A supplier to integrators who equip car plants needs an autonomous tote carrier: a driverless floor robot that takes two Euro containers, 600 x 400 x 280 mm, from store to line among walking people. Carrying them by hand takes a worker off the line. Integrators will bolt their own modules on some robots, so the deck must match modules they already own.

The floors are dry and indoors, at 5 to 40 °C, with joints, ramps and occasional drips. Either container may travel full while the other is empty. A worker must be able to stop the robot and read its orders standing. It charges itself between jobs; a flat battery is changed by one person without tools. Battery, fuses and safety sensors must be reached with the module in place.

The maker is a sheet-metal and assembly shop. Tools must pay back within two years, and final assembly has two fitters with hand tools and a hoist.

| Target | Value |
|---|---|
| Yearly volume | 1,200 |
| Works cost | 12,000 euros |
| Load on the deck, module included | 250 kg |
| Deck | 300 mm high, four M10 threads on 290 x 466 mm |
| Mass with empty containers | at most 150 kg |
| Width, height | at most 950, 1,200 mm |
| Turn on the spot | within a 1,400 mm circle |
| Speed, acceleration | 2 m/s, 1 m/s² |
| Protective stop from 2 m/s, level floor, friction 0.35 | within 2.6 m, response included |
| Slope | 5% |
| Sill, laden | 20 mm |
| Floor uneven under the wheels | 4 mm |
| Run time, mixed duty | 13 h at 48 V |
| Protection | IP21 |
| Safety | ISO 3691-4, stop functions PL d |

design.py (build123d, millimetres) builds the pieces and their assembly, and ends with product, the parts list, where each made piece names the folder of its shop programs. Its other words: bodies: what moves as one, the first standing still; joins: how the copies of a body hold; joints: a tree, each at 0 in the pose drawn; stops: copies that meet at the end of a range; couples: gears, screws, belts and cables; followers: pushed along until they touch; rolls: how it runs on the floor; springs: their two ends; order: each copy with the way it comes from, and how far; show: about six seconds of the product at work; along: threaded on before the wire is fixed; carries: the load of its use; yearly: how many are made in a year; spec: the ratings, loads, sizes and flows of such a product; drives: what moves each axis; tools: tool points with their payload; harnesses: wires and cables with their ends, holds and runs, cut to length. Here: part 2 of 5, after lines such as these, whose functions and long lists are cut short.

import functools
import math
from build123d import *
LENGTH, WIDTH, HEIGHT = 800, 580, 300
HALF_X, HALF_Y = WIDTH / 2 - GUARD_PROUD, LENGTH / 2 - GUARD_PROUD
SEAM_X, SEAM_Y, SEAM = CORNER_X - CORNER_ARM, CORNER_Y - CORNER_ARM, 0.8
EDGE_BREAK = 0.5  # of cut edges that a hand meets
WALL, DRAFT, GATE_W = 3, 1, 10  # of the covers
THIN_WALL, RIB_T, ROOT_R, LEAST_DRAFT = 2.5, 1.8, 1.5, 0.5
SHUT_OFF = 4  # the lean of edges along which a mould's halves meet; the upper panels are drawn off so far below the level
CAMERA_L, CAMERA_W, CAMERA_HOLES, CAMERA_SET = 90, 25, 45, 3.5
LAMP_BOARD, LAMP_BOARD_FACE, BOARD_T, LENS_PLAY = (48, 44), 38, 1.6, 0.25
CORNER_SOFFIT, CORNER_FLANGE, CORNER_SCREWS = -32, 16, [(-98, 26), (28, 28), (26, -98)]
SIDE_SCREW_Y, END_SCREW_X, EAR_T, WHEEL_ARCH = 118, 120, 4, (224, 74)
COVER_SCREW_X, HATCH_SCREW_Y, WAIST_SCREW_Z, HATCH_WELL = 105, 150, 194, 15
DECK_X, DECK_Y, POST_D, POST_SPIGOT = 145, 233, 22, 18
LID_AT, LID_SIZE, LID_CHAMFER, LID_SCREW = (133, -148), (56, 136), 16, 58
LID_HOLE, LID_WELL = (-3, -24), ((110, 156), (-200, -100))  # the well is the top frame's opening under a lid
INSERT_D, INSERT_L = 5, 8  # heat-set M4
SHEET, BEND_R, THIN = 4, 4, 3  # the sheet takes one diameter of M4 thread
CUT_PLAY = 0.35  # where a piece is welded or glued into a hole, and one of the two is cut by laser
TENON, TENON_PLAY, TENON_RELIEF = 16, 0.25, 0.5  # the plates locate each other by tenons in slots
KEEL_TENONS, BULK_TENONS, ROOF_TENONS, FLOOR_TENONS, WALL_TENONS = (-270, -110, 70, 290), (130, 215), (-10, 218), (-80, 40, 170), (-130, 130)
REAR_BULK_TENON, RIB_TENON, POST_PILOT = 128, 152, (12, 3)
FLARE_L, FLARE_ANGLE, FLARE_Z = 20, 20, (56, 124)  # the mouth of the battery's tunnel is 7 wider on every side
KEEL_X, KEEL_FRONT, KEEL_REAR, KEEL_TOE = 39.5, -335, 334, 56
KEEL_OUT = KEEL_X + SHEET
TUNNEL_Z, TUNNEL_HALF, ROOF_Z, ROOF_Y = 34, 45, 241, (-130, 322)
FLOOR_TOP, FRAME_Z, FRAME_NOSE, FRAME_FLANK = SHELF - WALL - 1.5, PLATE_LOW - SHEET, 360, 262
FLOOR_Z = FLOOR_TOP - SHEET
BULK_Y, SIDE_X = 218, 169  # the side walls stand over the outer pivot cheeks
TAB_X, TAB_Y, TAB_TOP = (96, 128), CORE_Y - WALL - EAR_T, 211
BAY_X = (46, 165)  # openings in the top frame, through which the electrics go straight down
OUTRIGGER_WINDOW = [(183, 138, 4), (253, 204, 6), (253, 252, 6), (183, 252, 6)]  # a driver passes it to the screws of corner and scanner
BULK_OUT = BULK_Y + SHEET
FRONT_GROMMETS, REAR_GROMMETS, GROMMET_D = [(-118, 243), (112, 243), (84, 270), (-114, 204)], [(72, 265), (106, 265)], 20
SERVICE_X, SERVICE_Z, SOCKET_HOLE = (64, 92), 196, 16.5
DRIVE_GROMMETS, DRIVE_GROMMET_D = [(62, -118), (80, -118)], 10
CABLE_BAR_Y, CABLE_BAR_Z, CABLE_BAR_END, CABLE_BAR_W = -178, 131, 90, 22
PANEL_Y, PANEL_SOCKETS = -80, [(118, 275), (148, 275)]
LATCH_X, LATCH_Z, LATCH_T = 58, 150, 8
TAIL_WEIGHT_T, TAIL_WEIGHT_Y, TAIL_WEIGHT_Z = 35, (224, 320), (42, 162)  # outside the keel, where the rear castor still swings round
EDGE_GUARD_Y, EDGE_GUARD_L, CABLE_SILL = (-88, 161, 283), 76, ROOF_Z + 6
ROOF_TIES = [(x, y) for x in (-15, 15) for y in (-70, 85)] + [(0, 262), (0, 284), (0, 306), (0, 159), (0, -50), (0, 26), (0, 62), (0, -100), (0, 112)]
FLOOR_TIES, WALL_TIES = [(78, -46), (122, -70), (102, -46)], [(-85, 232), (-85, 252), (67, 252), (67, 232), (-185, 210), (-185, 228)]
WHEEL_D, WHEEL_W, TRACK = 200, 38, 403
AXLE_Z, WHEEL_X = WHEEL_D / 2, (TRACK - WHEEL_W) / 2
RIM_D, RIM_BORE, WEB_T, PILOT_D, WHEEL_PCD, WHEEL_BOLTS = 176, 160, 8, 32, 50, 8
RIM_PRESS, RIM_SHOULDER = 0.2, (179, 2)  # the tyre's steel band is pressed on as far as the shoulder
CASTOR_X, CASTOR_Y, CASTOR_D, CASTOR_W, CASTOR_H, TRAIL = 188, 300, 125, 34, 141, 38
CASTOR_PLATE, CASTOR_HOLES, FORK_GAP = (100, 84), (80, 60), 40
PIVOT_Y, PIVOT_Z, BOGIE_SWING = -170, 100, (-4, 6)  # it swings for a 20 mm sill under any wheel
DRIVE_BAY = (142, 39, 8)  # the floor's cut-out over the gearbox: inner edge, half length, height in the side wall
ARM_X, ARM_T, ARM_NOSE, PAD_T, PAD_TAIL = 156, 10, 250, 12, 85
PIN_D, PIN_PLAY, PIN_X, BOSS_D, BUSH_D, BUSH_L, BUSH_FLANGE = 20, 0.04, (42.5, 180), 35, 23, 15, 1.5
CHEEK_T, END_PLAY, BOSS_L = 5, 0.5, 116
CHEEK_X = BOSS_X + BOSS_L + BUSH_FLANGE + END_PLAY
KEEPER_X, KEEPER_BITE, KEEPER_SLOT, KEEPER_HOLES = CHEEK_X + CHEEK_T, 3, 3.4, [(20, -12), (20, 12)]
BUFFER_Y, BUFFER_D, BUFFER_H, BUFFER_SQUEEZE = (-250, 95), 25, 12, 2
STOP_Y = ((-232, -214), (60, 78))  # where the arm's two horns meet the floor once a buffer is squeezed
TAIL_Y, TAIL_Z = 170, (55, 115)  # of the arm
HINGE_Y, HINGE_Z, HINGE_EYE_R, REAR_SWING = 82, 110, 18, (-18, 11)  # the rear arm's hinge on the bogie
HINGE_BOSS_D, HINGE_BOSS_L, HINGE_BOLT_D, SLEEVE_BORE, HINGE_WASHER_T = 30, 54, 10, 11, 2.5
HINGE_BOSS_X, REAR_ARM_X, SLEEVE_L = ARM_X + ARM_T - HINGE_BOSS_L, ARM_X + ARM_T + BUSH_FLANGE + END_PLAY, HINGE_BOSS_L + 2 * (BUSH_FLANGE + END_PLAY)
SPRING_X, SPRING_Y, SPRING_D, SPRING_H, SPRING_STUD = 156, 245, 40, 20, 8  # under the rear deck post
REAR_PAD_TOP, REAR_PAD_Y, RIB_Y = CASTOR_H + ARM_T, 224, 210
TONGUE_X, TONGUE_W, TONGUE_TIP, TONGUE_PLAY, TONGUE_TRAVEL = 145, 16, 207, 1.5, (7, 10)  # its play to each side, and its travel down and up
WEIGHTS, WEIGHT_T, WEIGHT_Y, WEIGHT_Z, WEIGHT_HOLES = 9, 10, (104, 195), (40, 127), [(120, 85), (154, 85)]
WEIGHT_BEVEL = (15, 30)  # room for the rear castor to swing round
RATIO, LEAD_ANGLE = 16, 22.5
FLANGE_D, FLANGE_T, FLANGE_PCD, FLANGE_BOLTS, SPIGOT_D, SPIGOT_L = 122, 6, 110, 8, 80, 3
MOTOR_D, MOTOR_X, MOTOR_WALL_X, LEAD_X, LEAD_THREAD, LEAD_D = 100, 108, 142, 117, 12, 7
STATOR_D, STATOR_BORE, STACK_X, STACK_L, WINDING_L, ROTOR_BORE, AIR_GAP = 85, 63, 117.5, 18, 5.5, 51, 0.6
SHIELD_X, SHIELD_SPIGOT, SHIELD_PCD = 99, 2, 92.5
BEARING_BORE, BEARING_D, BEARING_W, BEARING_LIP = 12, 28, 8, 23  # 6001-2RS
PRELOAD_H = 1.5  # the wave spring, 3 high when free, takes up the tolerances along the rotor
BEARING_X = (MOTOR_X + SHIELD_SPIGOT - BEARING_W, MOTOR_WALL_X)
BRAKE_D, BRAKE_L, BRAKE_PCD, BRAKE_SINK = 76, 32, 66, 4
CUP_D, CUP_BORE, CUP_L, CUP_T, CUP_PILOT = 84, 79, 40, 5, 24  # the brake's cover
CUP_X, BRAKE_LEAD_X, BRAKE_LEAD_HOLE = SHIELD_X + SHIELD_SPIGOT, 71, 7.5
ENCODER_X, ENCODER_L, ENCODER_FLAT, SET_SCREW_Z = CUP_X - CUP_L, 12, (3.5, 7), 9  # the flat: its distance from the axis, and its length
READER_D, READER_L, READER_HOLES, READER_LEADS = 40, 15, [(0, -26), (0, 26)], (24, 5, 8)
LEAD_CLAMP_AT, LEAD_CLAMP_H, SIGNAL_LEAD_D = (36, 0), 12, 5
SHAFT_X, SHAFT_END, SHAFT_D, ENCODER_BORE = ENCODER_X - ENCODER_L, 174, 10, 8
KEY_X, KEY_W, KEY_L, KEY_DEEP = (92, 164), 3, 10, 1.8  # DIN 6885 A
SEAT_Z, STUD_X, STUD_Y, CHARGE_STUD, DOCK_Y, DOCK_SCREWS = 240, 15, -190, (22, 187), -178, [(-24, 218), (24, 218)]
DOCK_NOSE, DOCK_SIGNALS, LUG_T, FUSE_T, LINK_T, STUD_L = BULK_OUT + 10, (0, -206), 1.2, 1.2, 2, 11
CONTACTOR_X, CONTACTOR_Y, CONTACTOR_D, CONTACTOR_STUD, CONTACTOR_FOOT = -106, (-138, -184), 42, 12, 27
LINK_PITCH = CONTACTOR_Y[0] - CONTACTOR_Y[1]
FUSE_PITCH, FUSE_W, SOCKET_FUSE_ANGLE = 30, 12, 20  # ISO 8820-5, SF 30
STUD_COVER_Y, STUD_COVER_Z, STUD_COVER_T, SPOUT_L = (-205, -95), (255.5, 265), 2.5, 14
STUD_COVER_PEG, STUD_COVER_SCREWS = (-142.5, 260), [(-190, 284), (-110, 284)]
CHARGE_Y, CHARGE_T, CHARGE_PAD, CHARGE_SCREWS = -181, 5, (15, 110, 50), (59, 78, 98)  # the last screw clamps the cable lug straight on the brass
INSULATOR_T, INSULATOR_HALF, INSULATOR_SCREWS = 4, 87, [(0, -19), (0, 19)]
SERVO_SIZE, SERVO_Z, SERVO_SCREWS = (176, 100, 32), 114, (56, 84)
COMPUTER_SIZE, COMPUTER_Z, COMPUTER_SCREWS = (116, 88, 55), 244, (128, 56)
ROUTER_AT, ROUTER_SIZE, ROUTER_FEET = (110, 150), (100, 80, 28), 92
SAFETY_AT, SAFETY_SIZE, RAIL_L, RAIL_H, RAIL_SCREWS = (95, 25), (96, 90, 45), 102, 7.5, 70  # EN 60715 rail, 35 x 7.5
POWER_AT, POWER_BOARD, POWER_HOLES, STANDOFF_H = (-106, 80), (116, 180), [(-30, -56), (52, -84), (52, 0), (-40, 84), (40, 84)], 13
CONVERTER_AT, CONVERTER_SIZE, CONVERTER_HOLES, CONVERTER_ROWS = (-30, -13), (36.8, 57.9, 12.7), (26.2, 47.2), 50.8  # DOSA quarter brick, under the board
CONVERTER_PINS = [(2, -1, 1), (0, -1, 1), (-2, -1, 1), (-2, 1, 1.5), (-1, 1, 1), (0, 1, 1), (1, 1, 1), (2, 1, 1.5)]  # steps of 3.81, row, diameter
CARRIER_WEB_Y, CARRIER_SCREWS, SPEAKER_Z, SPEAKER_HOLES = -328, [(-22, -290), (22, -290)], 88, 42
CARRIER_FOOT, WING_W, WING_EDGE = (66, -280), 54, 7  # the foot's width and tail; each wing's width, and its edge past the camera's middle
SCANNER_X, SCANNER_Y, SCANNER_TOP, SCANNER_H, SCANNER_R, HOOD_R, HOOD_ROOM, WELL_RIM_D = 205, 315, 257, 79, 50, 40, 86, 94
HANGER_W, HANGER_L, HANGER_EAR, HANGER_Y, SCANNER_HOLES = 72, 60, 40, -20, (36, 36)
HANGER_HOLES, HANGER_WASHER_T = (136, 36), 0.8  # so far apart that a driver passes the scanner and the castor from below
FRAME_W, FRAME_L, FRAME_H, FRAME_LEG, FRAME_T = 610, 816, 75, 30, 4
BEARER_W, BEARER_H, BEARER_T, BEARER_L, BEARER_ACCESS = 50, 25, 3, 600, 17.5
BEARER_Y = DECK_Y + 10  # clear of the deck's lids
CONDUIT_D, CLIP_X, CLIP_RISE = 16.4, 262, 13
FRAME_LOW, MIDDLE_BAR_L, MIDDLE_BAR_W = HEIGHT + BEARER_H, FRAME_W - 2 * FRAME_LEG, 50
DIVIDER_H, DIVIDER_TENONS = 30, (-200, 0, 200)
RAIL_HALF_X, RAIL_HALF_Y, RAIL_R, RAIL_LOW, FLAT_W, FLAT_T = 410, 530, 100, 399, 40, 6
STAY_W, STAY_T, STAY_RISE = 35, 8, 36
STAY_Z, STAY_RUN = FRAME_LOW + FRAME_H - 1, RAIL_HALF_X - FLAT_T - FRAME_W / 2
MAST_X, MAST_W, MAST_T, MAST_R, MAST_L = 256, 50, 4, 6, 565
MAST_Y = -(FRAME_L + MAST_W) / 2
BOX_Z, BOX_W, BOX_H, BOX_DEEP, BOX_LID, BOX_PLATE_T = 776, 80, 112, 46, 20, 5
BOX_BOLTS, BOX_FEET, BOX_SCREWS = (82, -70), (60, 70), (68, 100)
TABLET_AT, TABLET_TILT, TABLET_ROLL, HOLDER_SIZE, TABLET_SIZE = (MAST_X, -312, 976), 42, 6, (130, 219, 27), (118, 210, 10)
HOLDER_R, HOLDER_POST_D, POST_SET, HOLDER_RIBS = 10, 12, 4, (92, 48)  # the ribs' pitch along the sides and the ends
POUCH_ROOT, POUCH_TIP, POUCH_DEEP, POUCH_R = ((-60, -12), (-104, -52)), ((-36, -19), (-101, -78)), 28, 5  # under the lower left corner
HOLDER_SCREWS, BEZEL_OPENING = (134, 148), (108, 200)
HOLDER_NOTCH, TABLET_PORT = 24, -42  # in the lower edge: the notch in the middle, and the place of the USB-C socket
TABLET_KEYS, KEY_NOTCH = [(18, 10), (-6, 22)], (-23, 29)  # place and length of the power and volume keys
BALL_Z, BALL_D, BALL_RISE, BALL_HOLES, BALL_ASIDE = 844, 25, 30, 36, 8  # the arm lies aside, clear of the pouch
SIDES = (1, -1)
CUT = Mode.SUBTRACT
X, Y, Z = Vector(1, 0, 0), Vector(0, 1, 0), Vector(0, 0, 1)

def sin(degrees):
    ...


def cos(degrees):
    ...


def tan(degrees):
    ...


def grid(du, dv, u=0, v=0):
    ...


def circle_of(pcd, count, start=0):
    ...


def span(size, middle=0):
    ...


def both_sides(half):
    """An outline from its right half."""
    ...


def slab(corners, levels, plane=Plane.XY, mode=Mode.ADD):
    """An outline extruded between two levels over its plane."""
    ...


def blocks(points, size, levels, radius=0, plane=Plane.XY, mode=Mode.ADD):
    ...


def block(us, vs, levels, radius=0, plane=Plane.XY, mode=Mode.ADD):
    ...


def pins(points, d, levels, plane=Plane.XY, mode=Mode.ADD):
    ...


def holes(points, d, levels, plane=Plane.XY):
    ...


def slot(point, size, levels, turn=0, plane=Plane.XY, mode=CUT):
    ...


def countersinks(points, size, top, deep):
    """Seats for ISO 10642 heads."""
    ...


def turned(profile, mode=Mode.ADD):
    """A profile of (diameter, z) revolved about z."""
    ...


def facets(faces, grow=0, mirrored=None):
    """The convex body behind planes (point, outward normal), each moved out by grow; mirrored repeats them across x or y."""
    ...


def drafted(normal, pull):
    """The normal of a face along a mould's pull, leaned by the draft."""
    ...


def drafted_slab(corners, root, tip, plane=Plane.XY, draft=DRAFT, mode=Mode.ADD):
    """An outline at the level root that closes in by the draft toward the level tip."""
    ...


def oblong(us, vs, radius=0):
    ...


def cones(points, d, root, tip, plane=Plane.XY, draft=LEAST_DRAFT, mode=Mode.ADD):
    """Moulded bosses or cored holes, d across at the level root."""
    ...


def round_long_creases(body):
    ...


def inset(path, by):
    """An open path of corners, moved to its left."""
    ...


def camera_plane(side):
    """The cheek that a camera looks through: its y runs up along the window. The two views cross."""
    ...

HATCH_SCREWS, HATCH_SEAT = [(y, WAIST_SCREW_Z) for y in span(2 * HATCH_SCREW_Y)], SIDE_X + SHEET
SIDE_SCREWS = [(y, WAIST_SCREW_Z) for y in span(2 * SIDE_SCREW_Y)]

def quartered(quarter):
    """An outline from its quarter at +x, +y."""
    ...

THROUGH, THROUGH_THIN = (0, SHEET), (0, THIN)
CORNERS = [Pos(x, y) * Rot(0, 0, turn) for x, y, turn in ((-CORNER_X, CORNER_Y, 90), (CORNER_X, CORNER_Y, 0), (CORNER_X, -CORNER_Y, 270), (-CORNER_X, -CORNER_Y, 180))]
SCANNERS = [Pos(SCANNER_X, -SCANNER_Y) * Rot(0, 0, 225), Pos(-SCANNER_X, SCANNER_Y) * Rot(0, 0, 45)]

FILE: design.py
HALF_TURNS = [Rot(0, 0, 0), Rot(0, 0, 180)]


def spread(places, points):
    """Points of a repeated piece, seen from above."""
    return [tuple((place * Pos(*point)).position)[:2] for place in places for point in points]


GUARD_SCREWS = spread(CORNERS, CORNER_SCREWS)
HANGER_SCREWS = spread(SCANNERS, grid(*HANGER_HOLES, v=HANGER_Y))
LID_SCREWS = grid(2 * LID_AT[0], 2 * LID_SCREW, v=LID_AT[1])
BUFFERS = [(ARM_X + ARM_T / 2, y) for y in BUFFER_Y]
CONTACTOR_SCREWS = [(CONTACTOR_X + s * CONTACTOR_FOOT, y) for y in CONTACTOR_Y for s in SIDES]
ROUTER_SCREWS = [(ROUTER_AT[0], y) for y in span(ROUTER_FEET, ROUTER_AT[1])]
DIN_SCREWS = [(x, SAFETY_AT[1]) for x in span(RAIL_SCREWS, SAFETY_AT[0])]
STANDOFFS = spread([Pos(*POWER_AT)], POWER_HOLES)
CONVERTER_FIXING = grid(*CONVERTER_HOLES, *CONVERTER_AT)
CONVERTER_SCREWS = spread([Pos(*POWER_AT)], CONVERTER_FIXING)
CONVERTER_PADS = [((CONVERTER_AT[0] + 3.81 * step, CONVERTER_AT[1] + row * CONVERTER_ROWS / 2), d) for step, row, d in CONVERTER_PINS]
# The studs in the order that the current takes. Every nut of a fuse stands under the deck's lid and beside the side wall's window.
STUDS = [(CONTACTOR_X + s * CONTACTOR_STUD, CONTACTOR_Y[k]) for k, s in ((0, -1), (0, 1), (1, 1), (1, -1))]
FUSE_POSTS = [(x - FUSE_PITCH, y) for x, y in STUDS[::3]] + [(STUDS[0][0], STUDS[0][1] + FUSE_PITCH)]
CHARGE_POSTS = [(-CHARGE_STUD[0] - FUSE_PITCH * (1 + k * cos(SOCKET_FUSE_ANGLE)), CHARGE_STUD[1] + k * FUSE_PITCH * sin(SOCKET_FUSE_ANGLE)) for k in (0, 1)]
KEEL_MID, FLOOR_MID, BULK_MID, SIDE_MID = (level + SHEET / 2 for level in (KEEL_X, FLOOR_Z, BULK_Y, SIDE_X))
ALONG_U, ALONG_V = (TENON, SHEET), (SHEET, TENON)


def tie_slots(points, turn):
    """Two slots leave a bridge for a cable tie; the cable runs at this angle."""
    for x, y in points:
        for side in SIDES:
            slot((x + 4 * side * sin(turn), y + 4 * side * cos(turn)), (9, 3.5), THROUGH, turn)


def slots(points, size):
    """Slots for tenons of this size."""
    blocks(points, [side + TENON_PLAY for side in size], THROUGH, mode=CUT)


def floor_tenons(us, way, thick, origin=0):
    """They end inside the floor's slots, so that a plate seats on the floor alone. way: 1 from below, -1 from above."""
    blocks([(u, FLOOR_MID - origin - way * TENON_RELIEF) for u in us], ALONG_U, (0, thick))


def flare(edge, levels, plane):
    """A lip bent up from a plate's edge."""
    knee = edge + 2
    under = [(edge, 0), (knee, 0, BEND_R + SHEET), (knee + FLARE_L * cos(FLARE_ANGLE), FLARE_L * sin(FLARE_ANGLE))]
    root, bend, tip = inset(under, SHEET)
    slab(under + [tip, (*bend, BEND_R), root], levels, plane)


def make_tunnel_floor():
    """Its underside is drawn uppermost."""
    with BuildPart() as floor:
        block(span(2 * TUNNEL_HALF), (KEEL_FRONT, KEEL_REAR), THROUGH)
        flare(KEEL_REAR, span(2 * TUNNEL_HALF), Plane.YZ)
        blocks([(0, KEEL_FRONT - SHEET / 2)], ALONG_U, THROUGH)
        slots([(s * KEEL_OUT, y) for s in SIDES for y in KEEL_TENONS], (2 * SHEET, TENON))
        holes(CARRIER_SCREWS + spread([Pos(0, CHARGE_Y)], INSULATOR_SCREWS), 4, THROUGH)
    return floor.part


def make_keel_wall():
    low, tail = TUNNEL_Z + SHEET, CABLE_SILL
    with BuildPart() as wall:
        slab([(KEEL_FRONT, low), (KEEL_REAR, low), (KEEL_REAR, tail, 5), (BULK_OUT + 6, tail, 5), (BULK_OUT + 6, FRAME_Z), (-BULK_Y, FRAME_Z),
              (-BULK_Y, KEEL_TOE), (KEEL_FRONT, KEEL_TOE)], THROUGH)
        block((-210, -150), (SEAT_Z - 8, 284), THROUGH, 6, mode=CUT)
        for ys in ((-135, -20), (0, 100), (115, 208)):  # cable ways over the battery
            block(ys, (tail, 284), THROUGH, 8, mode=CUT)
        for ys in ((-50, 60), (85, 190), (215, 300)):
            block(ys, (65, 145), THROUGH, 15, mode=CUT)
        holes([(PIVOT_Y, PIVOT_Z)], PIN_D + 4, THROUGH)
        holes([STUD_COVER_PEG], 6.6, THROUGH)
        flare(KEEL_REAR, [-z for z in FLARE_Z], Plane.XZ)
        blocks([(y, low - SHEET / 2) for y in KEEL_TENONS], ALONG_U, THROUGH)
        blocks([(-BULK_MID, z) for z in BULK_TENONS], ALONG_V, THROUGH)
        slots([(y, ROOF_Z + SHEET / 2) for y in ROOF_TENONS] + [(y, FLOOR_MID) for y in FLOOR_TENONS], ALONG_U)
        slots([(BULK_MID, FRAME_Z)], ALONG_V)
        slots([(KEEL_REAR - LATCH_T / 2, LATCH_Z)], (LATCH_T, TENON))
    return wall.part


def make_right_keel_wall():
    with BuildPart() as wall:
        mirror(make_keel_wall(), Plane.YZ)
    return wall.part


def make_tunnel_roof():
    with BuildPart() as roof:
        block(span(2 * KEEL_X), ROOF_Y, THROUGH)
        flare(ROOF_Y[1], span(2 * KEEL_X), Plane.YZ)
        blocks([(s * KEEL_MID, y) for s in SIDES for y in ROOF_TENONS], ALONG_V, THROUGH)
        tie_slots(ROOF_TIES[:4] + ROOF_TIES[11:], 90)
        tie_slots(ROOF_TIES[4:11], 0)
    return roof.part


def make_front_bulkhead():
    with BuildPart() as wall:
        slab(both_sides([(KEEL_OUT, KEEL_TOE), (KEEL_OUT, FLOOR_TOP), (SIDE_X + SHEET, FLOOR_TOP), (SIDE_X + SHEET, FRAME_Z)]), THROUGH)
        block(span(60 + CUT_PLAY), span(18 + CUT_PLAY, CHARGE_STUD[1]), THROUGH, 3, mode=CUT)  # it locates the dock by its nose
        block(span(64), (254, 282), THROUGH, 5, mode=CUT)
        holes(FRONT_GROMMETS, GROMMET_D, THROUGH)
        slots([(s * KEEL_MID, z) for s in SIDES for z in BULK_TENONS], ALONG_V)
        holes(grid(*SERVO_SCREWS, v=SERVO_Z) + grid(*COMPUTER_SCREWS, v=COMPUTER_Z) + CHARGE_POSTS, 4, THROUGH)
        countersinks(DOCK_SCREWS, 4, SHEET, SHEET)
    return wall.part


def make_rear_bulkhead():
    with BuildPart() as wall:
        block((KEEL_OUT, SIDE_X + SHEET), (FLOOR_TOP, FRAME_Z), THROUGH)
        holes(REAR_GROMMETS, GROMMET_D, THROUGH)
        holes([(x, SERVICE_Z) for x in SERVICE_X], SOCKET_HOLE, THROUGH)
        floor_tenons([REAR_BULK_TENON], -1, SHEET)
        block((KEEL_X, KEEL_OUT), (FRAME_Z - TENON / 2, FRAME_Z), THROUGH)
    return wall.part


def make_side_wall():
    front, rear, low, top = STUD_COVER_Y[0] - 1, STUD_COVER_Y[1] + 1, 208, 278
    with BuildPart() as wall:
        block(span(2 * BULK_Y), (FLOOR_TOP, FRAME_Z), THROUGH)
        for ys in ((-60, 55), (80, 200)):
            block(ys, (low, top), THROUGH, 12, mode=CUT)
        slab([(front, top, 10), (front, SEAT_Z, 10), (-170, SEAT_Z, 6), (-170, low, 12), (rear, low, 12), (rear, top, 10)], THROUGH, mode=CUT)
        block(span(2 * DRIVE_BAY[1]), (FLOOR_Z - 9, FLOOR_TOP + DRIVE_BAY[2]), THROUGH, 4, mode=CUT)
        tie_slots(WALL_TIES, 0)
        holes(HATCH_SCREWS + SIDE_SCREWS + STUD_COVER_SCREWS, 4, THROUGH)
        floor_tenons(WALL_TENONS, -1, SHEET)
        blocks([(y, FRAME_Z + SHEET / 2) for y in WALL_TENONS], ALONG_U, THROUGH)
        slots([(PANEL_Y + SHEET / 2, FRAME_Z)], ALONG_V)
    return wall.part


def bay_floor(side):
    """Half of the main floor, with outriggers under the covers' shelves and a tab bent up at each end."""
    tab, face, bend = TAB_X, TAB_Y, BEND_R + SHEET
    half = [(SIDE_X + 8, 118), (262, 200), (262, 260), (SPRING_X + SPRING_D / 2, 260), (tab[1], 277), (tab[1], face - 2 * bend), (tab[0], face - 2 * bend),
            (tab[0], 266), (112, 250), (112, BULK_Y), (KEEL_OUT, BULK_Y)]
    slab([(side * x, y) for x, y in half] + [(side * x, -y) for x, y in reversed(half)], THROUGH)
    section = [(face - 2 * bend, 0), (face, 0, bend), (face, TAB_TOP - FLOOR_Z), (face - SHEET, TAB_TOP - FLOOR_Z), (face - SHEET, SHEET, BEND_R), (face - 2 * bend, SHEET)]
    for end in SIDES:
        slab([(end * c[0], *c[1:]) for c in section], [side * x for x in tab], Plane.YZ)
        slab([(side * x, end * y, radius) for x, y, radius in OUTRIGGER_WINDOW], THROUGH, mode=CUT)
    holes([(side * x, WAIST_SCREW_Z - FLOOR_Z) for x in (COVER_SCREW_X, END_SCREW_X)], 4, span(LENGTH), Plane.XZ)
    holes([(side * x, y) for x, y in DRIVE_GROMMETS], DRIVE_GROMMET_D, THROUGH)
    holes([(side * DECK_X, y) for y in span(2 * DECK_Y)], POST_PILOT[0] + CUT_PLAY, THROUGH)
    blocks([(side * KEEL_MID, y) for y in FLOOR_TENONS], ALONG_V, THROUGH)
    slots([(side * SIDE_MID, y) for y in WALL_TENONS], ALONG_V)
    slots([(side * (KEEL_OUT + CHEEK_T / 2), PIVOT_Y)], (CHEEK_T + 2 * TENON_RELIEF, TENON))  # the keel wall locates the inner cheek across
    slots([(side * (CHEEK_X + CHEEK_T / 2), PIVOT_Y)], (CHEEK_T, TENON))
    slots([(side * REAR_BULK_TENON, BULK_MID)], ALONG_U)
    slots([(side * RIB_TENON, RIB_Y + CHEEK_T / 2)], (TENON, CHEEK_T))
    holes([(side * x, y) for x, y in BUFFERS], 6.6, THROUGH)
    block((side * DRIVE_BAY[0], side * HALF_X), span(2 * DRIVE_BAY[1]), THROUGH, 8, mode=CUT)
    tie_slots([(side * x, y) for x, y in FLOOR_TIES], 90)


def make_data_floor():
    with BuildPart() as floor:
        bay_floor(1)
        holes(ROUTER_SCREWS + DIN_SCREWS, 4, THROUGH)
    return floor.part


def make_power_floor():
    with BuildPart() as floor:
        bay_floor(-1)
        holes(CONTACTOR_SCREWS + FUSE_POSTS, 4, THROUGH)
        holes(STANDOFFS + CONVERTER_SCREWS, 3, THROUGH)
    return floor.part


def make_top_frame():
    with BuildPart() as frame:
        slab(quartered([(FRAME_FLANK, SEAM_Y - 6), (270, SEAM_Y + 6), (270, 380, 48), (SEAM_X + 6, 380), (SEAM_X - 14, FRAME_NOSE)]), THROUGH)
        windows = [(span(70), span(2 * BULK_Y - 20))]
        for side in SIDES:
            windows += [([side * x for x in xs], ys) for xs, ys in (LID_WELL, ((BAY_X[0], 96), (-210, -90)), (BAY_X, (-68, 210)), ((182, 238), (-205, 205)))]
            windows += [(span(236), (side * 232, side * 336)), ((side * 138, side * 236), (side * 256, side * 344))]
        for xs, ys in windows:
            block(xs, ys, THROUGH, 8, mode=CUT)
        for scanner in SCANNERS:
            block(span(54), span(54, HANGER_Y), THROUGH, 6, Plane(scanner), CUT)
        holes(grid(2 * DECK_X, 2 * DECK_Y), POST_SPIGOT + 0.5, THROUGH)
        holes(LID_SCREWS + GUARD_SCREWS + HANGER_SCREWS, 4, THROUGH)
        slots([(s * SIDE_MID, y) for s in SIDES for y in WALL_TENONS], ALONG_V)
    return frame.part


POST_SHOULDER, POST_L, POST_THREAD = FRAME_Z - FLOOR_TOP, HEIGHT - 0.5 - FLOOR_TOP, 24
POST_FOOT = [(POST_PILOT[0] - 1, -POST_PILOT[1]), (POST_PILOT[0], 0.5 - POST_PILOT[1]), (POST_PILOT[0], 0)]
POST_PROFILE = [(POST_D, 0), (POST_D, POST_SHOULDER), (POST_SPIGOT, POST_SHOULDER), (POST_SPIGOT, POST_L - 0.5), (POST_SPIGOT - 1, POST_L)]


def make_deck_post():
    with BuildPart() as post:
        turned([(0, -POST_PILOT[1]), *POST_FOOT, *POST_PROFILE, (0, POST_L)])
        turned([(0, POST_L), (10, POST_L), (10, POST_L - POST_THREAD), (8.5, POST_L - POST_THREAD), (8.5, POST_L - POST_THREAD - 5), (0, POST_L - POST_THREAD - 7.55)], CUT)
    return post.part


def make_socket_panel():
    with BuildPart() as panel:
        block((100, SIDE_X), (258, FRAME_Z), THROUGH)
        block((SIDE_X, SIDE_X + SHEET), (FRAME_Z - TENON / 2, FRAME_Z), THROUGH)
        holes(PANEL_SOCKETS, SOCKET_HOLE, THROUGH)
    return panel.part


def make_toe_plate():
    with BuildPart() as plate:
        block(span(140), (27, KEEL_TOE), THROUGH, 2)
        slots([(0, TUNNEL_Z + SHEET / 2)], ALONG_U)
    return plate.part


def make_latch_lug():
    with BuildPart() as lug:
        slab([(KEEL_OUT, LATCH_Z - 18), (LATCH_X + 12, LATCH_Z - 18, 5), (LATCH_X + 12, LATCH_Z + 18, 5), (KEEL_OUT, LATCH_Z + 18)], (0, LATCH_T))
        blocks([(KEEL_MID, LATCH_Z)], ALONG_V, (0, LATCH_T))
        holes([(LATCH_X, LATCH_Z)], 6, (0, LATCH_T))
    return lug.part


def make_tail_weight():
    """Two of them keep the tail down when the brakes alone stop a robot that is laden in front."""
    with BuildPart() as weight:
        block(TAIL_WEIGHT_Y, TAIL_WEIGHT_Z, (0, TAIL_WEIGHT_T))
    return weight.part


def make_battery_lever():
    """It hangs on both thumb screws, so that it stays if one works loose."""
    with BuildPart() as lever:
        block(span(2 * LATCH_X + 26), span(26), THROUGH, 6)
        for side in SIDES:
            slot((side * LATCH_X, -10), (27, 7), THROUGH, 90)
    return lever.part


def cheek_plate():
    top = FLOOR_Z - PIVOT_Z
    slab([(-36, top), (-22, -24, 15), (32, -24, 8), (58, top)], (0, CHEEK_T))
    floor_tenons([0], 1, CHEEK_T, PIVOT_Z)
    holes([(0, 0)], PIN_D, (0, CHEEK_T))


def make_inner_cheek():
    with BuildPart() as cheek:
        cheek_plate()
        blocks([(CABLE_BAR_Y - PIVOT_Y, CABLE_BAR_Z + SHEET / 2 - PIVOT_Z)], [side + TENON_PLAY for side in ALONG_U], (0, CHEEK_T), mode=CUT)
    return cheek.part


def make_cable_bar():
    """The leads of motor and encoder are tied to it over the bogie's pivot, so that no flexing or pull reaches their plugs."""
    root = KEEL_OUT + CHEEK_T
    front, rear = span(CABLE_BAR_W)
    with BuildPart() as bar:
        slab([(root, front), (CABLE_BAR_END, front, 4), (CABLE_BAR_END, rear, 4), (root, rear)], THROUGH)
        blocks([(root - SHEET / 2, 0)], ALONG_V, THROUGH)
        tie_slots([(u, 0) for u, _ in SERVO_PORTS.values()], 90)
    return bar.part


def make_pivot_cheek():
    with BuildPart() as cheek:
        cheek_plate()
        holes(KEEPER_HOLES, 5, (0, CHEEK_T))
    return cheek.part


def make_rear_arm():
    """It carries the rear castor and the spring, and rests on the bogie by its eye. The castor's wheel swings round under its end."""
    low, top = span(2 * HINGE_EYE_R, HINGE_Z)
    back = REAR_PAD_TOP - TENON_RELIEF
    with BuildPart() as arm:
        slab([(HINGE_Y, top), (115, top, 20), (190, back, 20), (ARM_NOSE, back), (ARM_NOSE, CASTOR_H - 10), (REAR_PAD_Y, 118, 40), (200, 98, 20), (HINGE_Y, low)], (0, ARM_T))
        pins([(HINGE_Y, HINGE_Z)], 2 * HINGE_EYE_R, (0, ARM_T))
        holes([(HINGE_Y, HINGE_Z)], HINGE_BOLT_D, (0, ARM_T))
    return arm.part


def make_rear_rib():
    """The rear pad's tongue rides in its window. It takes the castor's side knocks to the keel, and holds the arm up when the robot is lifted."""
    window, tip = (CASTOR_H - TONGUE_TRAVEL[0], REAR_PAD_TOP + TONGUE_TRAVEL[1]), REAR_ARM_X - 2 * TONGUE_PLAY
    with BuildPart() as rib:
        slab([(KEEL_OUT, FLOOR_Z), (KEEL_OUT, CASTOR_H + 4), (120, window[0] - 9), (tip, window[0] - 9, 4), (tip, FLOOR_Z)], (0, CHEEK_T))
        block(span(TONGUE_W + 2 * TONGUE_PLAY, TONGUE_X), window, (0, CHEEK_T), 1, mode=CUT)
        floor_tenons([RIB_TENON], 1, CHEEK_T)
    return rib.part

def castor_pad(arm_x, tail, thick):
    """The plate that a castor is bolted under. Its tail runs round these corners, and is slotted for the arm."""
    x, y = CASTOR_PLATE[0] / 2 + 2, CASTOR_PLATE[1] / 2
    slab([(-x, -y, 8), (x, -y, 8), (x, y, 8), *tail], (0, thick))
    block(span(ARM_T + 0.5, arm_x + ARM_T / 2 - CASTOR_X), (CASTOR_Y - ARM_NOSE, PAD_TAIL), (0, thick), mode=CUT)
    holes(grid(*CASTOR_HOLES), 8, (0, thick))


def make_front_pad():
    with BuildPart() as pad:
        castor_pad(ARM_X, [(0, PAD_TAIL, 8), (-CASTOR_PLATE[0] / 2 - 2, PAD_TAIL, 8)], PAD_T)
    return pad.part


def make_rear_pad():
    seat, edge, tip = (SPRING_X - CASTOR_X, CASTOR_Y - SPRING_Y), CASTOR_Y - REAR_PAD_Y, CASTOR_Y - TONGUE_TIP
    inner, outer = span(TONGUE_W, TONGUE_X - CASTOR_X)
    with BuildPart() as pad:
        castor_pad(REAR_ARM_X, [(4, edge, 8), (outer, edge, 1), (outer, tip, 3), (inner, tip, 3), (inner, edge, 1), (inner - 5, edge, 3)], ARM_T)
        holes([seat], SPRING_STUD, (0, ARM_T))
    return pad.part


def make_scanner_hanger():
    x, ear, top, outer = HANGER_W / 2, HANGER_W / 2 + HANGER_EAR, FRAME_Z - SCANNER_TOP, BEND_R + SHEET
    under = [(x, 0, outer), (x, top - SHEET, BEND_R), (ear, top - SHEET)]
    over = [(ear, top), (x - SHEET, top, outer), (x - SHEET, SHEET, BEND_R)]
    with BuildPart() as hanger:
        slab(both_sides(under + over), span(HANGER_L), Plane.XZ)
        holes(grid(*SCANNER_HOLES), 6, THROUGH)  # with play, to aim the scanner
        holes(grid(*HANGER_HOLES), 4.8, (top - SHEET, top))
    return hanger.part


def camera_wing(side):
    """A wing that is bent forward from the carrier's web until it lies behind its camera, and the two ends of its root."""
    seat, web = camera_plane(side).offset(-CAMERA_SET - CAMERA_W), Plane.XZ.offset(-CARRIER_WEB_Y)
    angle, crease = seat.z_dir.get_angle(web.z_dir), seat.intersect(web)
    up = crease.direction * math.copysign(1, crease.direction.Z)
    frame = Plane(crease.position + up * up.dot(seat.origin - crease.position), Y.cross(up) * side, up * -side)
    root, reach = -(BEND_R + SHEET) * tan(angle / 2) - 2, (seat.origin - frame.origin).length + 3 * WING_EDGE
    face = [(root, 0), (0, 0, BEND_R), (reach * cos(angle), reach * sin(angle))]
    heel, knee, tip = inset(face, -SHEET)
    with BuildPart() as wing:
        slab(face + [tip, (*knee, BEND_R + SHEET), heel], span(WING_W), frame)
        split(bisect_by=Plane(seat.origin, z_dir=seat.x_dir * side).offset(WING_EDGE), keep=Keep.BOTTOM)
        fillet(wing.edges().filter_by(Axis(seat.origin, seat.z_dir)).sort_by(Axis(frame.origin, frame.x_dir))[-2:], 5)
        holes([(0, v) for v in span(CAMERA_HOLES)], 3.4, (-SHEET, 0), seat)
    return wing.part, [frame.origin + frame.x_dir * root + up * v for v in span(WING_W)]


def make_camera_carrier():
    """One bent bracket holds both cameras and the speaker."""
    foot, web, half = TUNNEL_Z + SHEET, (-CARRIER_WEB_Y - SHEET, -CARRIER_WEB_Y), CARRIER_FOOT[0] / 2
    neck, wings = foot + 2 * (BEND_R + SHEET), [camera_wing(side) for side in SIDES]
    low, top = ((p.X, p.Z) for p in wings[0][1])
    with BuildPart() as carrier:
        slab([(CARRIER_FOOT[1], foot), (CARRIER_WEB_Y, foot, BEND_R + SHEET), (CARRIER_WEB_Y, neck), (CARRIER_WEB_Y + SHEET, neck),
              (CARRIER_WEB_Y + SHEET, foot + SHEET, BEND_R), (CARRIER_FOOT[1], foot + SHEET)], span(2 * half), Plane.YZ)
        slab(both_sides([(half, neck), (half, low[1] - 4), (low[0] - 3, low[1] + 2, 2), low, top, (top[0] - 6, top[1] + 4, 5)]), web, Plane.XZ)
        add([wing for wing, _ in wings])
        holes(CARRIER_SCREWS, 4.5, (foot, foot + SHEET))
        holes([(0, SPEAKER_Z)], 46, web, Plane.XZ)
        holes(grid(SPEAKER_HOLES, SPEAKER_HOLES, v=SPEAKER_Z), 3, web, Plane.XZ)
    return carrier.part


def make_pad_insulator():
    with BuildPart() as plate:
        block(span(2 * INSULATOR_HALF), span(CHARGE_PAD[2] + 10), (0, INSULATOR_T), 6)
        holes([(s * x, 0) for s in SIDES for x in CHARGE_SCREWS[:2]], 5.5, (0, INSULATOR_T))
        countersinks(INSULATOR_SCREWS, 4, INSULATOR_T, INSULATOR_T)
    return plate.part


def make_charging_pad():
    with BuildPart() as pad:
        block(CHARGE_PAD[:2], span(CHARGE_PAD[2]), (0, CHARGE_T), 5)
        countersinks([(x, 0) for x in CHARGE_SCREWS], 5, CHARGE_T, CHARGE_T)
    return pad.part


def make_contactor_link():
    with BuildPart() as link:
        block(span(LINK_PITCH + 18), span(18), (0, LINK_T), 4)
        holes([(u, 0) for u in span(LINK_PITCH)], 6.6, (0, LINK_T))
    return link.part


def drip_basin(top):
    """The hollow of the terminal cover, which a slide forms. Its floor falls toward the spout."""
    floor, (front, rear), wall = STUD_COVER_Z[0] + STUD_COVER_T, STUD_COVER_Y, STUD_COVER_T
    near, far = (1 - SIDE_X - SHEET, front + wall, floor), (-KEEL_OUT - 1 - wall, front, floor)
    with BuildPart() as basin:
        add(facets([(near, (tan(LEAST_DRAFT), 0, -1)), (near, drafted(-X, -Z)), (far, drafted(X, -Z)), (near, drafted((tan(LEAST_DRAFT), -1, 0), -Z)),
                    ((near[0], rear - wall, floor), drafted((tan(LEAST_DRAFT), 1, 0), -Z)), ((0, 0, top), (0, 0, 1))]))
        fillet(basin.edges().filter_by(lambda e: e.center().Z < top - 1), ROOT_R)
    return basin.part


def drip_spout():
    mouth, floor = -SIDE_X - SHEET - SPOUT_L, STUD_COVER_Z[0] + STUD_COVER_T
    with BuildPart() as way:
        drafted_slab(oblong(span(20 - 2 * STUD_COVER_T, sum(STUD_COVER_Y) / 2), (floor - 0.5, STUD_COVER_Z[1] + 2), 1), mouth, mouth + SPOUT_L + 4, Plane.YZ)
    return way.part


def make_terminal_cover():
    """A drip tray between the connector well and the studs of contactors and fuses. It draws out through the side wall."""
    face, end, (low, top) = -SIDE_X - SHEET, -KEEL_OUT - 1, STUD_COVER_Z
    middle = sum(STUD_COVER_Y) / 2
    with BuildPart() as cover:
        drafted_slab(oblong(STUD_COVER_Y, STUD_COVER_Z), face, end, Plane.YZ, LEAST_DRAFT)
        drafted_slab(oblong(STUD_COVER_Y, (low, FRAME_Z - 2)), face, face - WALL, Plane.YZ)
        drafted_slab(oblong(span(20, middle), STUD_COVER_Z), face, face - SPOUT_L, Plane.YZ)  # the spout is its handle
        add(drip_basin(top), mode=CUT)
        add(drip_spout(), mode=CUT)
        cones([STUD_COVER_PEG], 6.2, end - 1, end + 7, Plane.YZ, 4)  # this peg rests in the keel
        cones([STUD_COVER_PEG], 2.4, end + 7, end, Plane.YZ, mode=CUT)
        holes(STUD_COVER_SCREWS, 4.8, (face - WALL, face), Plane.YZ)
    return cover.part


def make_power_board():
    with BuildPart() as board:
        block(span(POWER_BOARD[0]), span(POWER_BOARD[1]), (0, BOARD_T))
        holes(POWER_HOLES + CONVERTER_FIXING, 3.2, (0, BOARD_T))
        for point, d in CONVERTER_PADS:
            holes([point], d + 0.3, (0, BOARD_T))
    return board.part


# Bogies and drives

def swung(ys, z, swing):
    """The points of the arm that lie at this height after a swing."""
    return [tuple(Vector(PIVOT_Y, PIVOT_Z) + Vector(y - PIVOT_Y, z - PIVOT_Z).rotate(Axis.Z, -swing))[:2] for y in ys]


ARM_HOLES = spread([Pos(0, AXLE_Z)], circle_of(FLANGE_PCD, FLANGE_BOLTS))


def make_bogie_arm():
    front, rear = (swung(ys, FLOOR_Z, swing) for ys, swing in zip(STOP_Y, BOGIE_SWING))
    land, top = swung(span(BUFFER_D + 3, BUFFER_Y[1]), FLOOR_Z - BUFFER_H + BUFFER_SQUEEZE, BOGIE_SWING[1]), CASTOR_H + PAD_T
    back = [(-ARM_NOSE, top), (front[0][0], top), *front, (-190, top - 8), (0, top - 16), (rear[0][0] - 8, top - 16), *rear, *land, (128, TAIL_Z[1], 10)]
    thick = (0, ARM_T)
    with BuildPart() as arm:
        slab(back + [(TAIL_Y, TAIL_Z[1], 10), (TAIL_Y, TAIL_Z[0], 10), (0, TAIL_Z[0]), (-184, 68, 25), (-228, CASTOR_H - 20, 15), (-ARM_NOSE, CASTOR_H - 10)], thick)
        pins([(0, AXLE_Z)], FLANGE_D + 2, thick)
        holes([(0, AXLE_Z)], SPIGOT_D, thick)
        holes([(PIVOT_Y, PIVOT_Z)], BOSS_D + CUT_PLAY, thick)
        holes([(HINGE_Y, HINGE_Z)], HINGE_BOSS_D + CUT_PLAY, thick)
        holes(ARM_HOLES, 5.5, thick)
        holes(WEIGHT_HOLES, 8, thick)
    return arm.part


def bush_boss(d, length):
    turned([(BUSH_D + 1, 0), (d, 0), (d, length), (BUSH_D + 1, length), (BUSH_D, length - 0.5), (BUSH_D, 0.5)])


def make_pivot_boss():
    with BuildPart() as boss:
        bush_boss(BOSS_D, BOSS_L)
    return boss.part


def make_hinge_boss():
    with BuildPart() as boss:
        bush_boss(HINGE_BOSS_D, HINGE_BOSS_L)
    return boss.part


def make_hinge_sleeve():
    """The journal of the rear arm's hinge. The bolt clamps it on the arm, and both turn in the bushes as one."""
    d = PIN_D - PIN_PLAY
    with BuildPart() as sleeve:
        turned([(SLEEVE_BORE, 0), (d - 1, 0), (d, 0.5), (d, SLEEVE_L - 0.5), (d - 1, SLEEVE_L), (SLEEVE_BORE, SLEEVE_L)])
    return sleeve.part


PIN_L, PIN_SLOT_Z = PIN_X[1] - PIN_X[0], KEEPER_X + THIN / 2 - PIN_X[0]


def make_pivot_pin():
    d = PIN_D - PIN_PLAY
    with BuildPart() as pin:
        turned([(0, 0), (d - 2, 0), (d, 1), (d, PIN_L - 1), (d - 2, PIN_L), (0, PIN_L)])
        block((PIN_D / 2 - KEEPER_BITE, PIN_D), span(2 * PIN_D), span(KEEPER_SLOT, PIN_SLOT_Z), mode=CUT)
    return pin.part


def make_pin_keeper():
    with BuildPart() as keeper:
        block((PIN_D / 2 - KEEPER_BITE + 0.1, 29), span(42), THROUGH_THIN, 2)
        holes(KEEPER_HOLES, 5.8, THROUGH_THIN)
    return keeper.part


def make_traction_weight():
    """A stack of them behind the axle loads the drive wheel and relieves the front castor."""
    (front, rear), (low, top) = WEIGHT_Y, WEIGHT_Z
    corners = [(front, low), (rear - WEIGHT_BEVEL[0], low), (rear, low + WEIGHT_BEVEL[1]), (rear, top), (front, top)]
    with BuildPart() as weight:
        slab([(*corner, 10) for corner in corners], (0, WEIGHT_T))
        holes(WEIGHT_HOLES, 9, (0, WEIGHT_T))
    return weight.part


RIM_SEAT = RIM_D + RIM_PRESS
HUB_OUTSIDE = [(RIM_SHOULDER[0], -RIM_SHOULDER[1]), (RIM_SHOULDER[0], 0), (RIM_SEAT, 0), (RIM_SEAT, WHEEL_W - 3), (RIM_D - 1, WHEEL_W)]
HUB_INSIDE = [(RIM_BORE + 2, -RIM_SHOULDER[1]), (RIM_BORE, 1 - RIM_SHOULDER[1]), (RIM_BORE, WHEEL_W - WEB_T - 4), (RIM_BORE - 8, WHEEL_W - WEB_T), (PILOT_D + 1, WHEEL_W - WEB_T),
              (PILOT_D, WHEEL_W - WEB_T + 0.5), (PILOT_D, WHEEL_W)]


def make_wheel_hub():
    with BuildPart() as hub:
        turned(HUB_OUTSIDE + HUB_INSIDE[::-1])
        holes(circle_of(WHEEL_PCD, WHEEL_BOLTS), 6.6, (WHEEL_W - WEB_T, WHEEL_W))
    return hub.part


MOTOR_L, STATOR_SEAT, MOTOR_FLOOR = ARM_X - MOTOR_X, STACK_X + STACK_L - MOTOR_X, MOTOR_WALL_X - MOTOR_X
HOUSING_OUTSIDE = [(MOTOR_D - 1, 0), (MOTOR_D, 0.5), (MOTOR_D, MOTOR_L - FLANGE_T), (FLANGE_D, MOTOR_L - FLANGE_T), (FLANGE_D, MOTOR_L - 0.5), (FLANGE_D - 1, MOTOR_L)]
HOUSING_INSIDE = [(STATOR_D + 1, 0), (STATOR_D, 0.5), (STATOR_D, STATOR_SEAT), (STATOR_D - 3, STATOR_SEAT), (STATOR_D - 3, MOTOR_FLOOR), (BEARING_D + 1, MOTOR_FLOOR),
                  (BEARING_D, MOTOR_FLOOR + 0.5), (BEARING_D, MOTOR_FLOOR + BEARING_W), (BEARING_LIP, MOTOR_FLOOR + BEARING_W)]
HOUSING_RECESS = [(SPIGOT_D + 1, MOTOR_L), (SPIGOT_D, MOTOR_L - 0.5), (SPIGOT_D, MOTOR_L - SPIGOT_L - 0.5), (BEARING_LIP, MOTOR_L - SPIGOT_L - 0.5)]
FLANGE_HOLES, SHIELD_HOLES, BRAKE_HOLES = circle_of(FLANGE_PCD, FLANGE_BOLTS, LEAD_ANGLE), circle_of(SHIELD_PCD, 4, 45), circle_of(BRAKE_PCD, 3, 60)
SHIELD_THREAD = 10


def make_motor_housing():
    with BuildPart() as housing:
        turned(HOUSING_OUTSIDE + HOUSING_RECESS + HOUSING_INSIDE[::-1])
        holes(FLANGE_HOLES, 5.5, (MOTOR_L - FLANGE_T, MOTOR_L))
        holes(SHIELD_HOLES, 4, (0, SHIELD_THREAD))
        holes(SHIELD_HOLES, 3.3, (0, SHIELD_THREAD + 3))
        holes([(0, LEAD_X - MOTOR_X)], LEAD_THREAD, (0, MOTOR_D), Plane.YZ)
    return housing.part


SHIELD_T = MOTOR_X - SHIELD_X
SHIELD_L = SHIELD_T + SHIELD_SPIGOT
SHIELD_FACE = [(CUP_BORE - 1, 0), (CUP_BORE - 0.04, 0.5), (CUP_BORE - 0.04, SHIELD_SPIGOT)]
SHIELD_OUTSIDE = [(MOTOR_D, SHIELD_SPIGOT), (MOTOR_D, SHIELD_T), (STATOR_D - 0.04, SHIELD_T), (STATOR_D - 0.04, SHIELD_L - 0.5), (STATOR_D - 1, SHIELD_L)]
SHIELD_INSIDE = [(BEARING_D + 1, SHIELD_L), (BEARING_D, SHIELD_L - 0.5), (BEARING_D, SHIELD_L - BEARING_W - PRELOAD_H), (BEARING_LIP, SHIELD_L - BEARING_W - PRELOAD_H)]


def make_end_shield():
    """Its outer face is the brake's friction face, and the spigot of the brake's cover."""
    with BuildPart() as shield:
        turned(SHIELD_FACE + SHIELD_OUTSIDE + SHIELD_INSIDE + [(BEARING_LIP, 0)])
        holes(SHIELD_HOLES, 4.5, (0, SHIELD_T))
        holes(BRAKE_HOLES, 4, (0, SHIELD_L))
    return shield.part


SHAFT_STEPS = [(ENCODER_BORE - 0.02, ENCODER_X), (SHAFT_D - 0.02, BEARING_X[0] - 1), (BEARING_BORE + 0.01, BEARING_X[0] + BEARING_W), (16, STACK_X - 2),
               (ROTOR_BORE - 0.04, STACK_X + STACK_L + 2), (ROTOR_BORE + 3, STACK_X + STACK_L + 4), (16, BEARING_X[1]),
               (BEARING_BORE + 0.01, BEARING_X[1] + BEARING_W + 1), (SHAFT_D - 0.02, SHAFT_END)]  # diameter, and the station at which it ends


def shaft_profile(lead=0.4):
    """The steps, each with a lead-in on the side from which its part goes on."""
    profile, start, collar = [], 0, SHAFT_STEPS.index(max(SHAFT_STEPS))
    for k, (d, station) in enumerate(SHAFT_STEPS):
        end = station - SHAFT_X
        profile += [(d - 2 * lead, start), (d, start + lead)] if k < collar else [(d, start)]
        profile += [(d, end - lead), (d - 2 * lead, end)] if k > collar else [(d, end)]
        start = end
    return profile


def make_rotor_shaft():
    with BuildPart() as shaft:
        turned([(0, 0), *shaft_profile(), (0, SHAFT_END - SHAFT_X)])
        for x in KEY_X:
            slot((0, x - SHAFT_X), (KEY_L, KEY_W), (SHAFT_D / 2 - KEY_DEEP, SHAFT_D), 90, Plane.YZ)
        block((ENCODER_FLAT[0], SHAFT_D), span(SHAFT_D), (0, ENCODER_FLAT[1]), mode=CUT)
    return shaft.part


CUP_OUTSIDE = [(MOTOR_D, 0), (MOTOR_D, CUP_T), (CUP_D, CUP_T), (CUP_D, CUP_L - 1), (CUP_D - 2, CUP_L)]
CUP_INSIDE = [(CUP_BORE + 1, 0), (CUP_BORE, 0.5), (CUP_BORE, CUP_L - CUP_T), (CUP_PILOT, CUP_L - CUP_T)]
CUP_SEAT = [(CUP_PILOT + 1, CUP_L), (CUP_PILOT, CUP_L - 0.5)]


def make_brake_cover():
    """It shuts the brake in and centres the encoder's closed housing. Both flanges are laid in liquid sealant."""
    with BuildPart() as cover:
        turned(CUP_OUTSIDE + CUP_SEAT + CUP_INSIDE[::-1])
        holes(SHIELD_HOLES, 4.5, (0, CUP_T))
        holes(READER_HOLES + [LEAD_CLAMP_AT], 3, (CUP_L - CUP_T, CUP_L))
        holes([(0, CUP_X - BRAKE_LEAD_X)], BRAKE_LEAD_HOLE, (0, CUP_D), Plane.YZ)
    return cover.part


# Carrier

def frame_angle(length):
    slab([(0, 0), (FRAME_LEG, 0), (FRAME_LEG, FRAME_T), (FRAME_T, FRAME_T), (FRAME_T, FRAME_H), (0, FRAME_H)], span(length), Plane.YZ)
    slab(both_sides([(length / 2, 0), (length / 2 - FRAME_LEG, FRAME_LEG)]), (0, FRAME_H), mode=Mode.INTERSECT)


def make_frame_end():
    with BuildPart() as angle:
        frame_angle(FRAME_W)
    return angle.part


def make_frame_side():
    with BuildPart() as angle:
        frame_angle(FRAME_L)
    return angle.part


def make_middle_bar():
    with BuildPart() as bar:
        block(span(MIDDLE_BAR_L), span(MIDDLE_BAR_W), (0, FLAT_T))
        chamfer(bar.edges().group_by(Axis.Z)[-1].filter_by(Axis.X), EDGE_BREAK)
        blocks([(x, 0) for x in DIVIDER_TENONS], (TENON + TENON_PLAY, FRAME_T + TENON_PLAY), (0, FLAT_T), mode=CUT)
    return bar.part


def make_divider(milled=True):
    """It keeps a lone tote in its bay. Its tenons are plug-welded from below, so that no bead lies under a tote."""
    with BuildPart() as divider:
        block(span(MIDDLE_BAR_L), (0, DIVIDER_H), (0, FRAME_T))
        if milled:
            chamfer(divider.edges().group_by(Axis.Y)[-1].filter_by(Axis.X), EDGE_BREAK)
        block(span(MIDDLE_BAR_L), (0, DIVIDER_H), (0, FRAME_T), 3, mode=Mode.INTERSECT)
        blocks([(x, -FLAT_T / 2) for x in DIVIDER_TENONS], (TENON, FLAT_T), (0, FRAME_T))
    return divider.part


def make_bearer():
    bolts = [(s * DECK_X, BEARER_Y - DECK_Y) for s in SIDES]
    with BuildPart() as tube:
        block(span(BEARER_W), span(BEARER_H), span(BEARER_L), 2 * BEARER_T, Plane.YZ)
        block(span(BEARER_W - 2 * BEARER_T), span(BEARER_H - 2 * BEARER_T), span(BEARER_L), BEARER_T, Plane.YZ, CUT)
        holes(bolts, 11, (-BEARER_H, 0))
        holes(bolts, BEARER_ACCESS, (0, BEARER_H))
        holes([(CLIP_X, 0)], 3, (-BEARER_W, 0), Plane.XZ)
    return tube.part


def make_guard_rail():
    """One of two halves that meet in the middle of each end."""
    outer = [(0, -RAIL_HALF_Y), (RAIL_HALF_X, -RAIL_HALF_Y, RAIL_R), (RAIL_HALF_X, RAIL_HALF_Y, RAIL_R), (0, RAIL_HALF_Y)]
    x, y, r = RAIL_HALF_X - FLAT_T, RAIL_HALF_Y - FLAT_T, RAIL_R - FLAT_T
    with BuildPart() as rail:
        slab(outer + [(0, y), (x, y, r), (x, -y, r), (0, -y)], (0, FLAT_W))
    return rail.part


def corner_run(aside):
    """From the frame's corner to the inside of the rail's bend, along a line beside the diagonal."""
    centre = Vector(RAIL_HALF_X - RAIL_R - FRAME_W / 2, RAIL_HALF_Y - RAIL_R - FRAME_L / 2).rotate(Axis.Z, -45)
    return centre.X + math.sqrt((RAIL_R - FLAT_T) ** 2 - (centre.Y - aside) ** 2)


STAY_SLOPE, CORNER_SLOPE = (math.degrees(math.atan2(STAY_RISE, run)) for run in (STAY_RUN, corner_run(0)))
STAY_L = math.hypot(STAY_RUN, STAY_RISE)


def make_side_stay():
    lean = STAY_T * STAY_RISE / STAY_RUN
    with BuildPart() as stay:
        slab([(0, 0), (-lean, -STAY_T), (STAY_L - lean, -STAY_T), (STAY_L, 0)], span(STAY_W), Plane.XZ)
    return stay.part


def make_corner_stay():
    """Its notch straddles the frame's corner, and its round end lies in the rail's bend."""
    half, notch = STAY_W / 2, STAY_W / 2 - 5
    tips = [((corner_run(v) - STAY_T * sin(CORNER_SLOPE)) / cos(CORNER_SLOPE), v) for v in (half, 0, -half)]
    back = -notch / cos(CORNER_SLOPE)
    with BuildPart() as stay:
        with BuildSketch():
            with BuildLine():
                ThreePointArc(*tips)
                Polyline(tips[-1], (back, -half), (back, -notch), (0, 0), (back, notch), (back, half), tips[0])
            make_face()
        extrude(amount=STAY_T / 2, both=True)
    return stay.part


MAST_FRONT_HOLES = [(0, BOX_Z + v - FRAME_LOW) for v in BOX_BOLTS]
MAST_REAR_HOLES = [(BALL_ASIDE, z - FRAME_LOW) for z in span(BALL_HOLES, BALL_Z)]


def make_mast():
    with BuildPart() as mast:
        block(span(MAST_W), span(MAST_W), (0, MAST_L), MAST_R)
        block(span(MAST_W - 2 * MAST_T), span(MAST_W - 2 * MAST_T), (0, MAST_L), MAST_R - MAST_T, mode=CUT)
        holes(MAST_FRONT_HOLES, 4, (0, MAST_W), Plane.XZ)
        holes(MAST_REAR_HOLES, 4, (-MAST_W, 0), Plane.XZ)
    return mast.part


GUSSET_ROOT = Vector(MAST_X + MAST_W / 2, MAST_Y - MAST_W / 2 + MAST_R + 3, FRAME_LOW)
GUSSET_WAY = Vector(FRAME_W / 2 - FRAME_T, -FRAME_L / 2, FRAME_LOW) - GUSSET_ROOT


def make_mast_gusset():
    """It takes a push on the mast into the frame's side."""
    with BuildPart() as gusset:
        block((0, GUSSET_WAY.length), (0, FRAME_H - 16), (0, FRAME_T))
    return gusset.part


def make_mast_cap():
    with BuildPart() as cap:
        block(span(MAST_W - 2), span(MAST_W - 2), THROUGH_THIN, MAST_R - 1)
    return cap.part


def make_box_plate():
    with BuildPart() as plate:
        slab(both_sides([(16, BOX_BOLTS[1] - 14, 5), (BOX_W / 2 + 1, -BOX_H / 2, 5), (BOX_W / 2 + 1, BOX_H / 2, 5), (8, BOX_BOLTS[0] + 13, 12)]), (0, BOX_PLATE_T))
        holes([(0, v) for v in BOX_BOLTS], 4.8, (0, BOX_PLATE_T))
        holes(grid(*BOX_FEET), 4, (0, BOX_PLATE_T))
    return plate.part


TRAY_PADS = [(0, -66), (0, 66), (-36, 0), (36, 0)]


@functools.cache
def tray_body(wall):
    """The holder's tub, with the pouch that stows a spare length of the lead; with a wall, the room inside."""
    deep = HOLDER_SIZE[2]
    flanks = []
    for axis, roots, tips in zip((X, Y), POUCH_ROOT, POUCH_TIP):
        flanks += [(axis * root, axis * way * POUCH_DEEP - Z * abs(root - tip)) for way, root, tip in zip((-1, 1), roots, tips)]
    with BuildPart() as pouch:
        add(facets([*flanks, (-Z * POUCH_DEEP, -Z), (Z * (2 * wall + 0.5), Z)], -wall))
        fillet(pouch.edges().filter_by(lambda e: e.center().Z < 0), POUCH_R - wall)
    with BuildPart() as body:
        drafted_slab(oblong(span(HOLDER_SIZE[0] - 2 * wall), span(HOLDER_SIZE[1] - 2 * wall), HOLDER_R - wall), deep, wall, draft=SHUT_OFF)
        fillet(body.edges().group_by(Axis.Z)[0], ROOT_R + (THIN_WALL - wall) / 5)
        add(pouch.part)
        if not wall:
            round_long_creases(body.part)
    return body.part


def tray_outside():
    posts, deep = grid(*HOLDER_SCREWS), HOLDER_SIZE[2]
    with BuildPart() as outside:
        add(tray_body(0))
        cones(posts, HOLDER_POST_D, deep, POST_SET)
        cones(posts, HOLDER_POST_D - 2 * THIN_WALL - 0.4, 0, deep - INSERT_L - 3 - THIN_WALL, mode=CUT)
    return outside.part


def make_tablet_tray():
    deep = HOLDER_SIZE[2]
    bed, posts, bosses = deep - TABLET_SIZE[2] - 0.5, grid(*HOLDER_SCREWS), [(BALL_ASIDE, v) for v in span(BALL_HOLES)]
    with BuildPart() as room:
        add(tray_body(THIN_WALL))
        for turn in range(4):  # ribs centre the tablet, and stop it under a finger's push
            half, side = TABLET_SIZE[turn % 2] / 2, Plane.XY.rotated((0, 0, 90 * turn))
            for v in span(HOLDER_RIBS[turn % 2]):
                for reach, top in ((half - 6, bed), (half + 0.3, deep - 2))[turn % 2:]:
                    drafted_slab(oblong((reach, half + 9), span(RIB_T, v)), 0, top, side, LEAST_DRAFT, CUT)
    with BuildPart() as tray:
        add(tray_outside())
        add(room.part, mode=CUT)
        holes(posts, INSERT_D, (deep - INSERT_L, deep))
        cones(posts, INSERT_D, deep - INSERT_L, deep - INSERT_L - 3, draft=SHUT_OFF)
        block(span(GATE_W), (HOLDER_SIZE[1] / 2 - 1, HOLDER_SIZE[1] / 2), (deep - WALL, deep))  # the gate's land
        cones(bosses, 2 * INSERT_D, 0, INSERT_L)
        holes(bosses, INSERT_D, (0, bed))
        for u, wide in ((TABLET_PORT, 15), (0, HOLDER_NOTCH)):  # the first passes a USB-C plug, 12.35 x 6.5
            slab(tray_notch(span(wide, u), bed), (TABLET_SIZE[1] / 2, HOLDER_SIZE[1]), Plane.XZ, CUT)
        slab(tray_notch(KEY_NOTCH, bed - 4), (TABLET_SIZE[0] / 2, HOLDER_SIZE[0]), Plane.YZ, CUT)
    return tray.part
